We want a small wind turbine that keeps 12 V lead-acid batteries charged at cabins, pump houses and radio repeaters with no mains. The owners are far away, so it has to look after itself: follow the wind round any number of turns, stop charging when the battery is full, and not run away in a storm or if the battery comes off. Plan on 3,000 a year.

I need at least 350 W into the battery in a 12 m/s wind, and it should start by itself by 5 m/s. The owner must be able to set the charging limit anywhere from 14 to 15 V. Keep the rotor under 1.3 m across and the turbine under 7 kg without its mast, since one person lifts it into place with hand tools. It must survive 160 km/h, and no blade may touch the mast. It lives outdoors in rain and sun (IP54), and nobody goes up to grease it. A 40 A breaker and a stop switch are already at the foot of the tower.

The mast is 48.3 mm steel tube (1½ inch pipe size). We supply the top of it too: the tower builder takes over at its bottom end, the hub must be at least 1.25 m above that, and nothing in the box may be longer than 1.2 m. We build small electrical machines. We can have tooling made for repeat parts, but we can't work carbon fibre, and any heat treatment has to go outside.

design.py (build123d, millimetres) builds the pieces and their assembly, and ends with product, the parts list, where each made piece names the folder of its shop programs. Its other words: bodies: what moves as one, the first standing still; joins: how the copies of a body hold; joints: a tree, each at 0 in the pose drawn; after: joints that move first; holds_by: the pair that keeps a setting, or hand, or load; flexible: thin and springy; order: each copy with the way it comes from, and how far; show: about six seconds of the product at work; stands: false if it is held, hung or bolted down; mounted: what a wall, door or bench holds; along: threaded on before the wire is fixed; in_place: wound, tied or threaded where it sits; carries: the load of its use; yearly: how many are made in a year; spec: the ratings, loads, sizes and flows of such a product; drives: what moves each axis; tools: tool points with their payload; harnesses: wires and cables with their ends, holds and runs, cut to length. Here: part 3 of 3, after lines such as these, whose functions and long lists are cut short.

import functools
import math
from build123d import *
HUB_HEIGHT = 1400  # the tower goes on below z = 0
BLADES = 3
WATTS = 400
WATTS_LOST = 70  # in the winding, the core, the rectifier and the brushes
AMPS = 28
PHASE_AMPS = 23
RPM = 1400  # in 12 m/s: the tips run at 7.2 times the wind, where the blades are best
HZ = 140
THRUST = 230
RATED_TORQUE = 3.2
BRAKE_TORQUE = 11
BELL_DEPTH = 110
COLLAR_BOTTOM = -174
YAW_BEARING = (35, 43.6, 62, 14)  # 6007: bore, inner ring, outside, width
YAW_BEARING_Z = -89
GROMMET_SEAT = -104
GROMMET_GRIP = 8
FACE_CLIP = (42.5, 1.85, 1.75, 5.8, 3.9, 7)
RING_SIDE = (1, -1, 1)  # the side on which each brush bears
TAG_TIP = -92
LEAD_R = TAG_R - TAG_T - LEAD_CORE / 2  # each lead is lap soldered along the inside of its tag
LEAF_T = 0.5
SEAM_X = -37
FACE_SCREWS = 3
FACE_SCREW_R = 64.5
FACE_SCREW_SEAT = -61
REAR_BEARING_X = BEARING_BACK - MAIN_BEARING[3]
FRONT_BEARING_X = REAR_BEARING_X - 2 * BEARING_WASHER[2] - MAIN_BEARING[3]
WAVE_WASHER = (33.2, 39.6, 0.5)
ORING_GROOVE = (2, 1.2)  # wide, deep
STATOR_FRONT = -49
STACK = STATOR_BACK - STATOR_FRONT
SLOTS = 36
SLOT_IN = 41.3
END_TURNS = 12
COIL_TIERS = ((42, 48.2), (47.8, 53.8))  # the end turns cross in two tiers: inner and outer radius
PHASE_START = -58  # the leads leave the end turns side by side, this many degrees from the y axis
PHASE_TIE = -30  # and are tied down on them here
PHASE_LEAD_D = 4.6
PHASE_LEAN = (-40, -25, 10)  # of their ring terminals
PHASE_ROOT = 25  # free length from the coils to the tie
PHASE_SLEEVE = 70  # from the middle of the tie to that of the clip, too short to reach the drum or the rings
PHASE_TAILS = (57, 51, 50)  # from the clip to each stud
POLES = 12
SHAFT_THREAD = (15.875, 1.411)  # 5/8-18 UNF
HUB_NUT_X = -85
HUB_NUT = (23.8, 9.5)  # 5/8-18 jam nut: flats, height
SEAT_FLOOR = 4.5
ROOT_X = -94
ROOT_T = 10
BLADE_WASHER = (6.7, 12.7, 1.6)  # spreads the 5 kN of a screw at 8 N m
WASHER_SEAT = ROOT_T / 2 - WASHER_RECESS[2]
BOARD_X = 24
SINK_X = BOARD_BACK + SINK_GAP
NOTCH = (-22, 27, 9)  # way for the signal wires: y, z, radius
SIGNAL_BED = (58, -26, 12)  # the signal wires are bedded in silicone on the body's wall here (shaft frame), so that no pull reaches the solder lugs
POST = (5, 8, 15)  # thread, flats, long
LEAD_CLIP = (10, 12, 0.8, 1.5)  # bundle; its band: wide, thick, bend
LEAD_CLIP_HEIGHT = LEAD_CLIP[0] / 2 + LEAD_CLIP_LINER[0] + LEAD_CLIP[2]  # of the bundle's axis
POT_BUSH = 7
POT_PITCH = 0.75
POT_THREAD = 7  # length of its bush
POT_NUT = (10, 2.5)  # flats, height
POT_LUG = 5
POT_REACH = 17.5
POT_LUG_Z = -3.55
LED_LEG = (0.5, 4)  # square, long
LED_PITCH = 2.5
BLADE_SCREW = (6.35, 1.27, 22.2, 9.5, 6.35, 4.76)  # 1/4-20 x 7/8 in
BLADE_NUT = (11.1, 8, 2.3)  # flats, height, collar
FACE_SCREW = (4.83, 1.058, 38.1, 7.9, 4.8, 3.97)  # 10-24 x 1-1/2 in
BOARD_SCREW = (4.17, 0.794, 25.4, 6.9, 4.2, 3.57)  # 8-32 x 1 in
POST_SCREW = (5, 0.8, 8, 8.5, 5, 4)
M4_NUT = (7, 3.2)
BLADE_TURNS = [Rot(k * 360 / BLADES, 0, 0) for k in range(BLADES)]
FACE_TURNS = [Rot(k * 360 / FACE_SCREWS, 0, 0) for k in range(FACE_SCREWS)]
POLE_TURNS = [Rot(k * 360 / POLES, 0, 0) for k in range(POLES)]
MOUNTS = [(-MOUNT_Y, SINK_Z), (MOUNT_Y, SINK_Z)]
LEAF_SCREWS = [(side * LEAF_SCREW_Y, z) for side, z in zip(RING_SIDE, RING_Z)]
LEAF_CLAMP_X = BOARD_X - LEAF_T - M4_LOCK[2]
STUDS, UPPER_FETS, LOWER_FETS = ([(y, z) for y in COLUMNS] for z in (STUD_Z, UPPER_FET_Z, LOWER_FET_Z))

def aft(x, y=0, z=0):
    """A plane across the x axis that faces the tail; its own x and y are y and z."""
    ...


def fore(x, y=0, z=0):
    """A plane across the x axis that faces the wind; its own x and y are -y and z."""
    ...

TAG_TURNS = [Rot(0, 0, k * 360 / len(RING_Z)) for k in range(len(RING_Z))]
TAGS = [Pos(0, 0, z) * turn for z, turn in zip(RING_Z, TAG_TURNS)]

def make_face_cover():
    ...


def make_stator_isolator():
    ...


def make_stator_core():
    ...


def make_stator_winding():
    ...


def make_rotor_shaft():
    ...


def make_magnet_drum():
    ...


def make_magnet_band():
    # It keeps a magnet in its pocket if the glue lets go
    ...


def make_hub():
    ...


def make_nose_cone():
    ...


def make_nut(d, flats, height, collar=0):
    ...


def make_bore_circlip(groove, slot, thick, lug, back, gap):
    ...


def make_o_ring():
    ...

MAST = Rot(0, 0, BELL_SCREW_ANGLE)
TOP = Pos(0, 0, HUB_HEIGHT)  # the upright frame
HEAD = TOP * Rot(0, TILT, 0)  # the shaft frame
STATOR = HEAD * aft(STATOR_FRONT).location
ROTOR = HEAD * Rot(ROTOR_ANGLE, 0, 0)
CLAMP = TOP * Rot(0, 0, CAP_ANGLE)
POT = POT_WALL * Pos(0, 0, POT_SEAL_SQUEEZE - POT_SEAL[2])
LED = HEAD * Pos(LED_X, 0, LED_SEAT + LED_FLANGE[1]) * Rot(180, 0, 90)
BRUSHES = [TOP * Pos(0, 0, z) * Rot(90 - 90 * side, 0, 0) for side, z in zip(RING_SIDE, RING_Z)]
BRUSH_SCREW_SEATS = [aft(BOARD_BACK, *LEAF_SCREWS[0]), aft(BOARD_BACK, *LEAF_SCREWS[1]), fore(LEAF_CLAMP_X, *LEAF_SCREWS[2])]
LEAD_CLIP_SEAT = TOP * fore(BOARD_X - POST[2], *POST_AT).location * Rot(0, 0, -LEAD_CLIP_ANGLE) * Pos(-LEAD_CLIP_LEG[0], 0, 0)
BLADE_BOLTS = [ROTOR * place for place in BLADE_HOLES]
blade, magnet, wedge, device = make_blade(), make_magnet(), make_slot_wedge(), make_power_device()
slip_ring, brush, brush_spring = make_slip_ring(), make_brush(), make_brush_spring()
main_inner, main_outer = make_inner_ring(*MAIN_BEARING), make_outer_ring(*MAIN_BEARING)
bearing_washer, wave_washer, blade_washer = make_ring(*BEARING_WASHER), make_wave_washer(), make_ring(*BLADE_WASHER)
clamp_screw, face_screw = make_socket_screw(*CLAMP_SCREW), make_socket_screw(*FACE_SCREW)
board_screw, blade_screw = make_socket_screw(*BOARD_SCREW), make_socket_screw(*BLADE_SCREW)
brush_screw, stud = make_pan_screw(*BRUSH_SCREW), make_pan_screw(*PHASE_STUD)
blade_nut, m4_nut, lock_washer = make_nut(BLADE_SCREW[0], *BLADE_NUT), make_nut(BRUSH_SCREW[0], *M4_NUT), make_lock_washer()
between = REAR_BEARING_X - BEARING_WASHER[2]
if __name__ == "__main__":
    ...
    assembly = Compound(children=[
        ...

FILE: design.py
        *[place * brush_spring for place in BRUSHES],  # Brush spring
        *[place * brush for place in BRUSHES],  # Brush
        *[TOP * fore(BOARD_X - LEAF_T, y, z).location * lock_washer for y, z in LEAF_SCREWS],  # Brush washer
        *[TOP * seat.location * brush_screw for seat in BRUSH_SCREW_SEATS],  # Brush screw
        *[TOP * fore(LEAF_CLAMP_X, y, z).location * m4_nut for y, z in LEAF_SCREWS[:2]],  # Brush nut
        *[TOP * fore(BOARD_X, y, z).location * board_screw for y, z in MOUNTS],  # Board screw
        HEAD * make_face_cover(),  # Face cover-1
        *[HEAD * turn * fore(FACE_SCREW_SEAT, 0, FACE_SCREW_R).location * face_screw for turn in FACE_TURNS],  # Face screw
        HEAD * aft(SEAM_X + ORING_GROOVE[1] / 2).location * make_o_ring(),  # O-ring-1
        *[HEAD * aft(x).location * main_outer for x in (REAR_BEARING_X, FRONT_BEARING_X)],  # Main bearing outer
        *[ROTOR * aft(x).location * main_inner for x in (REAR_BEARING_X, FRONT_BEARING_X)],  # Main bearing inner
        *[ROTOR * way(between).location * bearing_washer for way in (aft, fore)],  # Bearing washer
        *[HEAD * fore(REAR_BEARING_X - k * WAVE_WASHER[2]).location * wave_washer for k in range(2)],  # Wave washer
        HEAD * fore(FRONT_BEARING_X).location * make_bore_circlip(*FACE_CLIP),  # Face circlip-1
        HEAD * fore(STATOR_FRONT).location * make_stator_isolator(),  # Stator isolator-1
        STATOR * make_stator_core(),  # Stator core-1
        STATOR * make_stator_winding(),  # Stator winding-1
        *[STATOR * Rot(0, 0, k * 360 / SLOTS) * aft(SLOT_IN, 0, STACK / 2).location * wedge for k in range(SLOTS)],  # Slot wedge
        ROTOR * make_rotor_shaft(),  # Rotor shaft-1
        ROTOR * make_magnet_drum(),  # Magnet drum-1
        *[ROTOR * turn * magnet for turn in POLE_TURNS],  # Magnet
        ROTOR * aft(STATOR_FRONT).location * make_magnet_band(),  # Magnet band-1
        ROTOR * make_hub(),  # Hub-1
        ROTOR * fore(HUB_NUT_X).location * make_nut(SHAFT_THREAD[0], *HUB_NUT),  # Hub nut-1
        *[ROTOR * turn * blade for turn in BLADE_TURNS],  # Blade
        *[place * Pos(0, 0, WASHER_SEAT) * blade_washer for place in BLADE_BOLTS],  # Blade washer
        *[place * Pos(0, 0, WASHER_SEAT + BLADE_WASHER[2]) * blade_screw for place in BLADE_BOLTS],  # Blade screw
        *[place * Pos(0, 0, -ROOT_T / 2 - SEAT_FLOOR) * Rot(180, 0, 0) * blade_nut for place in BLADE_BOLTS],  # Blade nut
        ROTOR * make_nose_cone(),  # Nose cone-1
    ])


def at(frame, x=0, y=0, z=0):
    return [round(v, 3) for v in (frame * Pos(x, y, z)).position]


def toward(frame, x=0, y=0, z=0):
    return [round(v, 6) for v in (frame * Pos(x, y, z)).position - frame.position]


def copies(name, count, first=1):
    return [f"{name}-{k}" for k in range(first, first + count)]


def made(folder, material, finish, **more):
    return {"folder": folder, "material": material, "finish": finish, **more}


def thread(male, size, start, end):
    return {"male": male, "d": size[0], "pitch": size[1], "from": list(start), "to": list(end)}


def stainless(name, *threads):
    return {"bought": name, "material": "stainless steel 304", "finish": "stainless steel", **({"threads": list(threads)} if threads else {})}


UP, DOWN, FORWARD, BACKWARD = [0, 0, 1], [0, 0, -1], [-1, 0, 0], [1, 0, 0]
UPWIND, DOWNWIND = toward(HEAD, -1), toward(HEAD, 1)
PALE = "#d4d3da paint"
POTENTIOMETER = "sealed rotary potentiometer 16 mm, 10k linear, slotted shaft, M7"
SEALED_6007 = {"bought": "deep groove ball bearing 6007-2RS C3, sealed, 35 x 62 x 14, 16.8 kN", "material": "bearing steel 100Cr6", "finish": "ground steel"}
# The standing blades give only 0.027 N m at 4 m/s, and full contact seals would drag with 0.06
SEALED_6203 = {"bought": "deep groove ball bearing 6203-2RSL C3, sealed with low-friction lips, 17 x 40 x 12, 9.95 kN", "material": "bearing steel 100Cr6", "finish": "ground steel"}
LOCK_WASHER = {"bought": "spring lock washer M4, DIN 127 B, 4.1 x 7.6 x 0.9", "material": "spring steel", "finish": "nickel", "grams": 0.2}
POWER_FET = {"bought": "N-channel MOSFET IRFP3206, 60 V 120 A, 3 milliohm, TO-247", "material": "epoxy moulding compound", "finish": "black plastic", "grams": 6}
P_CLIP = "P-clip 10 mm, band 12 wide, rubber-lined steel, M5"
RING_TAGS = ["Plus tag-1", "Minus tag-1", "Earth tag-1"]
LEADS = (("BAT+", "red", AMPS), ("BAT-", "black", AMPS), ("PE", "green", 0))
PHASES = (("U", "black"), ("V", "yellow"), ("W", "blue"))
GRIP_Z = GROMMET_SEAT + GROMMET_GRIP / 2


def phase_leads():
    """Their sleeve is laced to the end turns with glass tape and clipped to the board, and lies along the body's wall between the two.
    Until the clip is screwed down they are long enough for the alternator to lie beside the open body."""
    start, tie, crown = STATOR * Rot(0, 0, PHASE_START), STATOR * Rot(0, 0, PHASE_TIE), STACK + END_TURNS
    middle = (COIL_TIERS[0][0] + COIL_TIERS[1][1]) / 2
    ends = {"coils": {"on": "Stator winding-1", "by": "lead", "at": at(start, middle, 0, crown), "out": toward(start, 0, 0.9, 0.4), "row": toward(start, 1), "pitch": PHASE_LEAD_D}}
    holds = {"tie": {"by": "tape", "on": "Stator winding-1", "at": at(tie, sum(COIL_TIERS[1]) / 2, 0, crown + LEAD_CLIP[0] / 2), "along": toward(tie, y=1)},
             "clip": {"by": "Lead clip liner-1", "at": at(LEAD_CLIP_SEAT, z=LEAD_CLIP_HEIGHT), "along": toward(LEAD_CLIP_SEAT, y=1), "after": "Post screw-2"}}
    runs, wires = [["coils", PHASE_ROOT, "tie"], {"via": ["tie", PHASE_SLEEVE, "clip"], "cover": "white sleeve"}], []
    for k, ((net, colour), lean, tail) in enumerate(zip(PHASES, PHASE_LEAN, PHASE_TAILS)):
        ends[f"stud{net}"] = {"on": f"Stud nut-{k + 1}", "by": "ring M4", "at": at(TOP, BOARD_X - M4_NUT[1], *STUDS[k]), "out": toward(Rot(lean, 0, 0), z=1), "row": FORWARD,
                              "after": "@yaw shaft"}
        runs.append(["clip", tail, f"stud{net}"])
        wires.append([net, f"coils.{k + 1}", f"stud{net}.1", f"AWG12 {colour} silicone", PHASE_AMPS])
    return {"name": "Phase leads", "after": "Stator winding-1", "ends": ends, "holds": holds, "runs": runs, "wires": wires}


product = {
    "name": "Small wind turbine",
    "yearly": 3000,
    "pieces": {
        "Lower mast": made("lower_mast", "structural steel S355", "zinc steel"),
        "Mast bell": made("mast_bell", "structural steel S355", "zinc steel"),
        "Upper mast": made("upper_mast", "structural steel S355", "zinc steel"),
        "Yaw pad": made("yaw_pad", "rubber EPDM", "black rubber"),
        "Yaw shaft": made("yaw_shaft", "aluminium A356", PALE),
        "Clamp cap": made("clamp_cap", "aluminium A356", PALE),
        "Ring carrier": made("ring_carrier", "PBT-GF30 V0", "light grey plastic"),
        "Slip ring": made("slip_ring", "copper CuCr1Zr", "copper"),
        "Plus tag": made("plus_tag", "copper ETP", "copper"),
        "Minus tag": made("minus_tag", "copper ETP", "copper"),
        "Earth tag": made("earth_tag", "copper ETP", "copper"),
        "Lead grommet": made("lead_grommet", "rubber EPDM", "black rubber"),
        "Brush spring": made("brush_spring", "beryllium copper", "copper", flexible=True),  # C17410, mill hardened to 700 MPa and half as conductive as copper: 0.15 W at 28 A
        "Body": made("body", "aluminium A356", PALE),
        "Heat sink": made("heat_sink", "aluminium A380", "aluminium"),
        "Thermal pad": made("thermal_pad", "silicone", "#8a8d91 rubber"),  # heat-conducting filled silicone on glass cloth
        "Circuit board": made("circuit_board", "FR4", "green plastic"),
        "Face cover": made("face_cover", "aluminium A380", PALE),
        "Stator isolator": made("stator_isolator", "rubber EPDM", "black rubber"),
        "Stator core": made("stator_core", "electrical steel M270-35A", "bright steel"),
        "Stator winding": made("stator_winding", "copper winding", "copper"),
        "Slot wedge": made("slot_wedge", "aramid paper", "#e3d9b8 plastic"),
        "Rotor shaft": made("rotor_shaft", "stainless steel 303", "stainless steel"),
        "Magnet drum": made("magnet_drum", "free-cutting steel 11SMnPb30", "zinc steel"),
        "Magnet": made("magnet", "magnet NdFeB", "nickel"),  # N42SH
        "Magnet band": made("magnet_band", "insulation winding", "#c9b26b plastic"),
        "Hub": made("hub", "aluminium A380", "aluminium"),
        # Black, UV-stabilised, with 35% of long glass: 11 GPa wet or dry, and no creep under the screws.
        # Of the 119 to the mast, the tips bend 51 parked in 49 m/s; under 230 N, 83 braked and 91 running, at 33 MPa
        "Blade": made("blade", "SMC", "#1c1f24 plastic"),
        "Nose cone": made("nose_cone", "ASA", "#a9adb5 plastic"),
        # Mast, clamp, post and face screws are set with medium thread locker
        "Mast screw": stainless("ISO4026 M4x5"),
        "Clamp screw": stainless("ISO4762 M5x25"),
        "Device screw": stainless("ISO7380 M3x10"),
        "Device washer": {"bought": "conical spring washer M3, DIN 6796, 3.2 x 7 x 0.6", "material": "spring steel", "finish": "zinc steel", "grams": 0.15},
        "Phase stud": {"bought": "ISO7045 M4x12", "material": "brass C260", "finish": "nickel"},
        "Stud nut": {"bought": "ISO4032 M4", "material": "brass C260", "finish": "nickel"},
        "Terminal washer": LOCK_WASHER,
        "Brush washer": LOCK_WASHER,
        "Terminal nut": {"bought": "ISO4032 M4", "finish": "nickel"},
        "Brush screw": {"bought": "ISO7045 M4x10", "material": "brass C260", "finish": "nickel"},
        "Brush nut": {"bought": "ISO4032 M4", "finish": "nickel"},
        "Lead post": {"bought": "hexagon standoff M5 x 15, female-female, 8 across flats, brass", "material": "brass C360", "finish": "brass", "grams": 5,
                      "threads": [thread(False, POST_SCREW, (0, 0, end), (0, 0, POST[2] / 2)) for end in (0, POST[2])]},
        "Lead clip band": {"bought": P_CLIP, "material": "zinc steel", "finish": "zinc steel", "grams": 5.4},
        "Lead clip liner": {"bought": P_CLIP, "material": "rubber EPDM", "finish": "black rubber", "grams": 1.1},
        "Post screw": stainless("ISO4762 M5x8"),
        "Post washer": stainless("ISO7089 M5"),
        "Board screw": stainless("thread-forming socket cap screw 8-32 x 1 in", thread(True, (BOARD_SCREW[0], -BOARD_SCREW[1]), (0, 0, 0), (0, 0, -BOARD_SCREW[2]))),
        "Face screw": stainless("socket cap screw 10-24 x 1-1/2 in", thread(True, FACE_SCREW, (0, 0, -15), (0, 0, -FACE_SCREW[2]))),
        "Blade screw": stainless("socket cap screw 1/4-20 x 7/8 in", thread(True, BLADE_SCREW, (0, 0, 0), (0, 0, -BLADE_SCREW[2]))),
        "Blade washer": stainless("flat washer 1/4 in, AN960-416, 6.7 x 12.7 x 1.6"),
        "Blade nut": stainless("nylon-insert lock nut 1/4-20", thread(False, BLADE_SCREW, (0, 0, 0), (0, 0, BLADE_NUT[1]))),
        "Hub nut": stainless("jam nut 5/8-18", thread(False, SHAFT_THREAD, (0, 0, 0), (0, 0, HUB_NUT[1]))),
        "Yaw bearing inner": {**SEALED_6007, "grams": 77},
        "Yaw bearing outer": {**SEALED_6007, "grams": 83},
        "Main bearing inner": {**SEALED_6203, "grams": 30},
        "Main bearing outer": {**SEALED_6203, "grams": 35},
        "Bearing washer": {"bought": "shim ring 17 x 24 x 1.5, steel, DIN 988", "material": "spring steel", "finish": "bright steel"},
        "Wave washer": {"bought": "wave spring washer for bearing 6203, 39.6 x 33.2 x 0.5, 70 N", "material": "spring steel", "finish": "bright steel", "grams": 1.4, "flexible": True},
        "Yaw shaft circlip": {"bought": "shaft circlip DIN 471 35 x 1.5, groove 33 x 1.6", "material": "stainless spring steel 301", "finish": "stainless steel", "grams": 4, "flexible": True},
        "Yaw bore circlip": {"bought": "bore circlip DIN 472 62 x 2, groove 65 x 2.15", "material": "spring steel", "finish": "zinc steel", "grams": 12, "flexible": True},
        "Face circlip": {"bought": "bore circlip DIN 472 40 x 1.75, groove 42.5 x 1.85", "material": "spring steel", "finish": "zinc steel", "grams": 5, "flexible": True},
        "O-ring": {"bought": "ORING 118x1.5", "material": "rubber FKM", "finish": "#7a3b2e rubber"},
        "Potentiometer body": {"bought": POTENTIOMETER, "material": "zinc steel", "finish": "zinc steel", "grams": 6.5, "threads": [thread(True, (POT_BUSH, POT_PITCH), (0, 0, 1), (0, 0, POT_THREAD))]},
        "Potentiometer shaft": {"bought": POTENTIOMETER, "material": "stainless steel 304", "finish": "stainless steel", "grams": 1.5},
        "Potentiometer nut": stainless("panel nut M7 x 0.75", thread(False, (POT_BUSH, POT_PITCH), (0, 0, 0), (0, 0, POT_NUT[1]))),
        "Potentiometer seal": {"bought": "flat sealing washer 7 x 14 x 1, EPDM", "material": "rubber EPDM", "finish": "black rubber", "grams": 0.15},
        "Brush": {"bought": "copper-graphite slip-ring brush 14 x 8 x 9, 85% copper, face R14, tinned back", "material": "copper-graphite", "finish": "bronze", "grams": 5},
        "Status LED": {"bought": "LED 5", "finish": "red plastic"},
        "Rectifier FET": POWER_FET,
        "Brake FET": POWER_FET,
    },
    "bodies": {
        "mast": ["Lower mast-1"],
        "head": ["Body-1", "Yaw bearing outer-1", "Yaw bore circlip-1", "Potentiometer body-1", "Potentiometer seal-1", "Potentiometer nut-1", "Status LED-1",
                 "Heat sink-1", *copies("Thermal pad", 2), "Circuit board-1", *copies("Rectifier FET", 3), *copies("Brake FET", 3), *copies("Device washer", 6), *copies("Device screw", 6),
                 *copies("Phase stud", 3), *copies("Stud nut", 3), *copies("Terminal washer", 3), *copies("Terminal nut", 3), *copies("Brush spring", 3), *copies("Brush", 3),
                 *copies("Brush washer", 3), *copies("Brush screw", 3), *copies("Brush nut", 2), *copies("Board screw", 2), "Face cover-1", *copies("Face screw", FACE_SCREWS),
                 "O-ring-1", *copies("Main bearing outer", 2), *copies("Wave washer", 2), "Face circlip-1", "Stator isolator-1", "Stator core-1",
                 "Stator winding-1", *copies("Slot wedge", SLOTS), "Lead post-1", "Lead clip band-1", "Lead clip liner-1", *copies("Post washer", 2), *copies("Post screw", 2)],
        "rotor": ["Rotor shaft-1", "Magnet drum-1", *copies("Magnet", POLES), "Magnet band-1", *copies("Main bearing inner", 2), *copies("Bearing washer", 2), "Hub-1",
                  "Hub nut-1", *copies("Blade", BLADES), *copies("Blade washer", 2 * BLADES), *copies("Blade screw", 2 * BLADES), *copies("Blade nut", 2 * BLADES), "Nose cone-1"],
        "adjuster": ["Potentiometer shaft-1"],
    },

    "joins": [
        ["Upper mast-1", "Mast bell-1", "weld"],
        ["Yaw pad-1", "Upper mast-1", "clamp"],
        ["Yaw shaft-1", "Yaw pad-1", "clamp"],
        ["Ring carrier-1", "Yaw shaft-1", "glue"],
        ["Lead grommet-1", "Yaw shaft-1", "glue"],  # it rests on a shoulder, bedded in sealant
        *[[tag, ring, "braze"] for tag, ring in zip(RING_TAGS, copies("Slip ring", 3))],
        *[["Ring carrier-1", insert, "overmould"] for insert in copies("Slip ring", 3) + RING_TAGS],
        ["Yaw bearing inner-1", "Yaw shaft-1", "press"],
        ["Yaw bearing outer-1", "Body-1", "press"],
        ["Status LED-1", "Body-1", "glue"],
        *[[block, leaf, "solder"] for block, leaf in zip(copies("Brush", 3), copies("Brush spring", 3))],
        *[[part, "Circuit board-1", "solder"] for part in copies("Rectifier FET", 3) + copies("Brake FET", 3) + copies("Phase stud", 3) + copies("Brush screw", 2) + copies("Brush spring", 3)],
        *[[part, "Stator core-1", "glue"] for part in ["Stator winding-1", *copies("Slot wedge", SLOTS)]],  # the impregnating varnish
        *[[wedge, "Stator winding-1", "glue"] for wedge in copies("Slot wedge", SLOTS)],  # the same varnish
        ["Stator core-1", "Face cover-1", "press"],
        ["Main bearing outer-1", "Face cover-1", "press"],
        ["Magnet drum-1", "Rotor shaft-1", "press"],
        *[[ring, "Rotor shaft-1", "press"] for ring in copies("Main bearing inner", 2)],
        *[[pole, "Magnet drum-1", "glue"] for pole in copies("Magnet", POLES)],
        *[["Magnet band-1", pole, "glue"] for pole in copies("Magnet", POLES)],  # its own resin
        ["Nose cone-1", "Hub-1", "snap"],
    ],
    "joints": [
        {"name": "yaw", "type": "hinge", "on": "mast", "moves": "head", "at": at(TOP, z=YAW_BEARING_Z + YAW_BEARING[3] / 2), "axis": UP, "holds_by": "load"},
        {"name": "rotor", "type": "hinge", "on": "head", "moves": "rotor", "at": at(HEAD, REAR_BEARING_X), "axis": DOWNWIND},
        {"name": "charge voltage", "type": "hinge", "on": "head", "moves": "adjuster", "at": at(POT), "axis": toward(POT, z=-1), "range": [-45, 255],
         "holds_by": ["Potentiometer shaft-1", "Potentiometer body-1"]},  # 13.6 to 17.0 V, capped at 15.0 by the controller; set to 14.1
    ],
    "drives": [{"joint": "rotor", "by": ["Stator core-1", "Magnet drum-1"], "rated": RATED_TORQUE, "peak": BRAKE_TORQUE, "speed": 6 * RPM, "brake": False}],
    "tools": [{"on": "Hub-1", "at": at(HEAD, ROOT_X), "payload_kg": 0}],
    "carries": [{"on": ["Hub-1"], "newtons": THRUST, "way": BACKWARD}],
    "stands": False,
    "mounted": ["Lower mast-1"],
    "order": [
        {"group": "collector", "steps": [
            {"put": copies("Slip ring", 3)},
            *[{"put": [tag], "path": [toward(place, -3), [0, 0, -45]]} for tag, place in zip(RING_TAGS, TAGS)],
            {"put": ["Ring carrier-1"], "from": DOWN, "travel": 50},  # it is moulded round them
            {"put": ["Lead grommet-1"], "from": DOWN, "travel": 20}]},  # threaded on the leads' ends before they are soldered, and pushed up over the inspected joints
        {"group": "yaw shaft", "steps": [
            {"put": ["Yaw shaft-1"]},
            {"put": ["@collector"], "from": UP, "travel": 55}]},
        {"group": "stator", "steps": [
            {"put": ["Stator core-1"]},
            {"put": ["Stator winding-1"], "in_place": "wound"},
            {"put": copies("Slot wedge", SLOTS), "from": DOWNWIND, "travel": 40}]},
        {"group": "magnet rotor", "steps": [
            {"put": ["Rotor shaft-1"]},
            {"put": ["Magnet drum-1"], "from": DOWNWIND, "travel": 30},
            *[{"put": [pole], "from": toward(ROTOR * turn, z=1), "travel": 15} for turn, pole in zip(POLE_TURNS, copies("Magnet", POLES))],
            {"put": ["Magnet band-1"], "in_place": "wound"}]},
        {"group": "alternator", "steps": [
            {"put": ["Face cover-1"]},
            {"put": ["Main bearing outer-1", "Main bearing inner-1"], "from": UPWIND, "travel": 40},
            {"put": ["Stator isolator-1"], "from": DOWNWIND, "travel": 20},
            {"put": ["@stator"], "from": DOWNWIND, "travel": 35},
            # A tube in the empty front seat backs the rear bearing's inner ring, so that the balls take none of the press's force
            {"put": ["@magnet rotor"], "from": DOWNWIND, "travel": 90},
            {"put": ["Bearing washer-1", "Wave washer-1"], "from": UPWIND, "travel": 55},
            {"put": ["Bearing washer-2", "Wave washer-2"], "from": UPWIND, "travel": 55},
            # The front bearing is pressed on by its inner ring, with the shaft's rear end on the anvil; its outer ring slides in
            {"put": ["Main bearing outer-2", "Main bearing inner-2"], "from": UPWIND, "travel": 55},
            {"put": ["Face circlip-1"], "from": UPWIND, "travel": 40},
            {"put": ["O-ring-1"], "from": DOWNWIND, "travel": 25}]},
        *[{"group": f"brush {k}", "steps": [
            {"put": [f"Brush spring-{k}"]},
            {"put": [f"Brush-{k}"], "from": [0, -side, 0], "travel": 10}]} for k, side in enumerate(RING_SIDE, 1)],
        {"group": "board", "steps": [
            {"put": ["Circuit board-1"]},
            {"put": copies("Phase stud", 3), "from": BACKWARD, "travel": 15},
            {"put": copies("Stud nut", 3), "from": FORWARD, "travel": 15},
            {"put": ["Lead post-1"], "from": FORWARD, "travel": 15},
            {"put": ["Post washer-1"], "from": BACKWARD, "travel": 15},
            {"put": ["Post screw-1"], "from": BACKWARD, "travel": 15},
            {"put": copies("Brush screw", 2), "from": BACKWARD, "travel": 15},
            {"put": ["@brush 1"], "from": FORWARD, "travel": 15},
            {"put": ["@brush 2"], "from": FORWARD, "travel": 15},
            {"put": copies("Brush washer", 2), "from": FORWARD, "travel": 40},
            {"put": copies("Brush nut", 2), "from": FORWARD, "travel": 40}]},
        {"group": "controller", "steps": [
            {"put": ["Heat sink-1"]},
            {"put": copies("Thermal pad", 2), "from": FORWARD, "travel": 15},
            {"put": copies("Rectifier FET", 3) + copies("Brake FET", 3), "from": FORWARD, "travel": 15},
            {"put": copies("Device washer", 6), "from": FORWARD, "travel": 15},
            {"put": copies("Device screw", 6), "from": FORWARD, "travel": 20},
            {"put": ["@board"], "from": FORWARD, "travel": 20},
            {"put": ["@brush 3"], "from": FORWARD, "travel": 35},
            {"put": ["Brush washer-3"], "from": FORWARD, "travel": 40},
            {"put": ["Brush screw-3"], "from": FORWARD, "travel": 45}]},
        {"group": "potentiometer", "steps": [
            {"put": ["Potentiometer body-1", "Potentiometer shaft-1"]},
            {"put": ["Potentiometer seal-1"], "from": toward(POT, z=1), "travel": 15}]},
        {"group": "head", "steps": [
            {"put": ["Body-1"]},
            {"put": ["Status LED-1"], "path": [toward(HEAD, z=30), toward(HEAD, -160)]},
            {"put": ["@potentiometer"], "path": [toward(POT, z=-25), toward(HEAD, -160)]},
            {"put": ["Potentiometer nut-1"], "from": toward(POT, z=1), "travel": 45},
            {"put": ["@controller"], "path": [[-25, 0, 0], [0, 0, 14], [-80, 0, 0]]},
            {"put": copies("Board screw", 2), "from": FORWARD, "travel": 100},
            {"put": ["Yaw bearing outer-1", "Yaw bearing inner-1"], "from": DOWN, "travel": 30},
            {"put": ["Yaw bore circlip-1"], "from": DOWN, "travel": 15},
            {"put": ["Yaw shaft circlip-1"], "path": [[0, 0, 21], [-12, 0, 0], [-22, 0, 7], [-50, 0, 0]]},
            # The collector passes freely through the circlip, and its cone lifts the brushes. The circlip rides up on the journal's end,
            # and is then opened into its groove with cranked pliers through the mouth
            {"put": ["@yaw shaft"], "from": DOWN, "travel": 95},
            # The alternator lies beside the mouth on its leads, and their rings go on the studs before the washers and nuts
            {"put": copies("Terminal washer", 3), "from": FORWARD, "travel": 70},
            {"put": copies("Terminal nut", 3), "from": FORWARD, "travel": 70},
            {"put": ["Lead clip band-1", "Lead clip liner-1"], "from": FORWARD, "travel": 60},  # closed round the end of the leads' sleeve
            {"put": ["Post washer-2"], "from": FORWARD, "travel": 60},
            {"put": ["Post screw-2"], "from": FORWARD, "travel": 65},
            {"put": ["@alternator"], "from": UPWIND, "travel": 45},
            {"put": copies("Face screw", FACE_SCREWS), "from": UPWIND, "travel": 50}]},
        {"group": "blades", "steps": [
            {"put": ["Hub-1"]},
            *[step for k in range(BLADES) for step in (
                {"put": [f"Blade-{k + 1}"], "from": toward(BLADE_BOLTS[2 * k], z=1), "travel": 30},
                {"put": copies("Blade nut", 2, 2 * k + 1), "from": DOWNWIND, "travel": 25},
                {"put": copies("Blade washer", 2, 2 * k + 1), "from": toward(BLADE_BOLTS[2 * k], z=1), "travel": 15},
                {"put": copies("Blade screw", 2, 2 * k + 1), "from": toward(BLADE_BOLTS[2 * k], z=1), "travel": 35})]]},
        {"group": "upper mast", "steps": [
            {"put": ["Mast bell-1"]},
            {"put": ["Upper mast-1"], "from": UP, "travel": 20}]},
        {"put": ["Lower mast-1"]},
        {"put": ["@upper mast"], "from": UP, "travel": BELL_DEPTH + 10},
        {"put": ["Mast screw-1"], "from": toward(MAST, 1), "travel": 15},
        {"put": ["Yaw pad-1"], "from": UP, "travel": 70},
        {"put": ["@head"], "from": UP, "travel": 75},
        {"put": ["Clamp cap-1"], "from": toward(CLAMP, 1), "travel": 40},
        {"put": copies("Clamp screw", 4), "from": toward(CLAMP, -1), "travel": 45},
        {"put": ["@blades"], "from": UPWIND, "travel": 40},
        {"put": ["Hub nut-1"], "from": UPWIND, "travel": 30},  # it lies in the hub, and both are turned on to 55 N m against a key in the shaft
        {"put": ["Nose cone-1"], "from": UPWIND, "travel": 50},
    ],
    "show": [
        {"move": {"yaw": 70, "rotor": 180}, "seconds": 1.5},
        {"light": True, "seconds": 0.3},
        {"move": {"yaw": -120, "rotor": 1080}, "seconds": 2.5, "steady": True},
        {"move": {"yaw": 0, "rotor": 2160}, "seconds": 2, "steady": True},
    ],
    # Supply: the 12 V battery, charged with 28 A to a set 13.6 to 15 V, through a stop switch and a 40 A breaker at the foot of the tower; they stand apart.
    # Alternator: three phases, 7.3 V unloaded and 23 A each, by the phase leads to the studs; rectifier FETs to plus, boost and brake FETs to minus.
    # Output: board, brush springs, brushes, slip rings, ring tags, mast leads. Earth: body, heat sink, lowest brush and ring, green lead.
    # Controller: 5 V, and 12 V for the gates, from the battery, which it reads against a 0.1% reference; speed from the phase frequency, current from a shunt in the
    # minus line; potentiometer and LED by the signal harness. The brake is on unless the controller holds it off, and has a reservoir of its own.
    "harnesses": [
        {"name": "Mast leads", "after": "Ring carrier-1",
         "ends": {**{f"ring{k}": {"on": tag, "by": "solder", "at": at(TOP * turn, LEAD_R, 0, TAG_TIP), "out": DOWN} for k, (tag, turn) in enumerate(zip(RING_TAGS, TAG_TURNS), 1)},
                  "tower": {"by": "open", "at": [0, 0, 10], "out": UP}},
         "holds": {**{f"grip{k}": {"by": "Lead grommet-1", "at": at(TOP * turn, LEAD_R, 0, GRIP_Z), "along": DOWN, "after": "Lead grommet-1"} for k, turn in enumerate(TAG_TURNS, 1)},
                   "y": {"at": at(TOP, z=COLLAR_BOTTOM), "along": DOWN}},
         "runs": [*[[f"ring{k}", TAG_TIP - GRIP_Z - 1, f"grip{k}", GRIP_Z - COLLAR_BOTTOM + 1, "y"] for k in (1, 2, 3)],
                  ["y", HUB_HEIGHT + COLLAR_BOTTOM - 9.5, "tower"]],
         "wires": [[net, f"ring{k}.1", f"tower.{k}", f"10 mm2 {colour}", amps] for k, (net, colour, amps) in enumerate(LEADS, 1)]},
        phase_leads(),
        {"name": "Signals", "after": "Potentiometer body-1",
         "ends": {"board": {"board": "Circuit board-1", "ref": "J7", "after": "Board screw-2"},
                  "pot": {"on": "Potentiometer body-1", "by": "solder", "at": at(POT, -POT_REACH, 0, POT_LUG_Z), "out": toward(POT, -0.6, 0, -0.8),
                          "row": toward(POT, y=1), "pitch": POT_LUG},
                  "led": {"on": "Status LED-1", "by": "lead", "at": at(LED, z=-LED_LEG[1]), "out": toward(LED, z=-1), "row": toward(LED, 1), "pitch": LED_PITCH}},
         "holds": {"bed": {"by": "glue", "on": "Body-1", "at": at(HEAD, *SIGNAL_BED), "along": toward(HEAD, -0.85, 0.15, 0.5), "after": "Potentiometer nut-1"}},
         "runs": [["pot", 56, "bed"], ["led", 86, "bed"],
                  {"via": ["bed", 82, at(TOP, SINK_X, NOTCH[0], NOTCH[1] - 3), at(TOP, BOARD_X - 10, *NOTCH[:2]), "board"], "cover": "sleeve"}],
         "wires": [["SET_HIGH", "board.1", "pot.3", "AWG26 blue PTFE", 0.01], ["SET", "board.2", "pot.2", "AWG26 white PTFE", 0.01], ["SET_LOW", "board.3", "pot.1", "AWG26 grey PTFE", 0.01],
                   ["LED", "board.4", "led.2", "AWG26 red PTFE", 0.01], ["GND", "board.5", "led.1", "AWG26 black PTFE", 0.01]]},
    ],
    "spec": {
        "size": [596, 1007, 1787],
        "grams": 9900,
        "volts": 12, "amps": AMPS, "watts": WATTS, "watts_lost": WATTS_LOST, "hz": HZ, "ka": 1, "cooling": "air over the housing, by the wind", "ip": 54,
        "mates": [["Yaw shaft-1", "pipe 48.3", at(TOP, z=COLLAR_BOTTOM), DOWN]],
        "swap": {"pull": UP, "grip": "Body-1", "release": "clamp screws", "live": False, "tools": True},
        "loads": [{"on": "Hub-1", "newtons": THRUST, "way": BACKWARD, "at": at(HEAD, ROOT_X)}, {"joint": "rotor", "newton_metres": BRAKE_TORQUE}],
    },
}
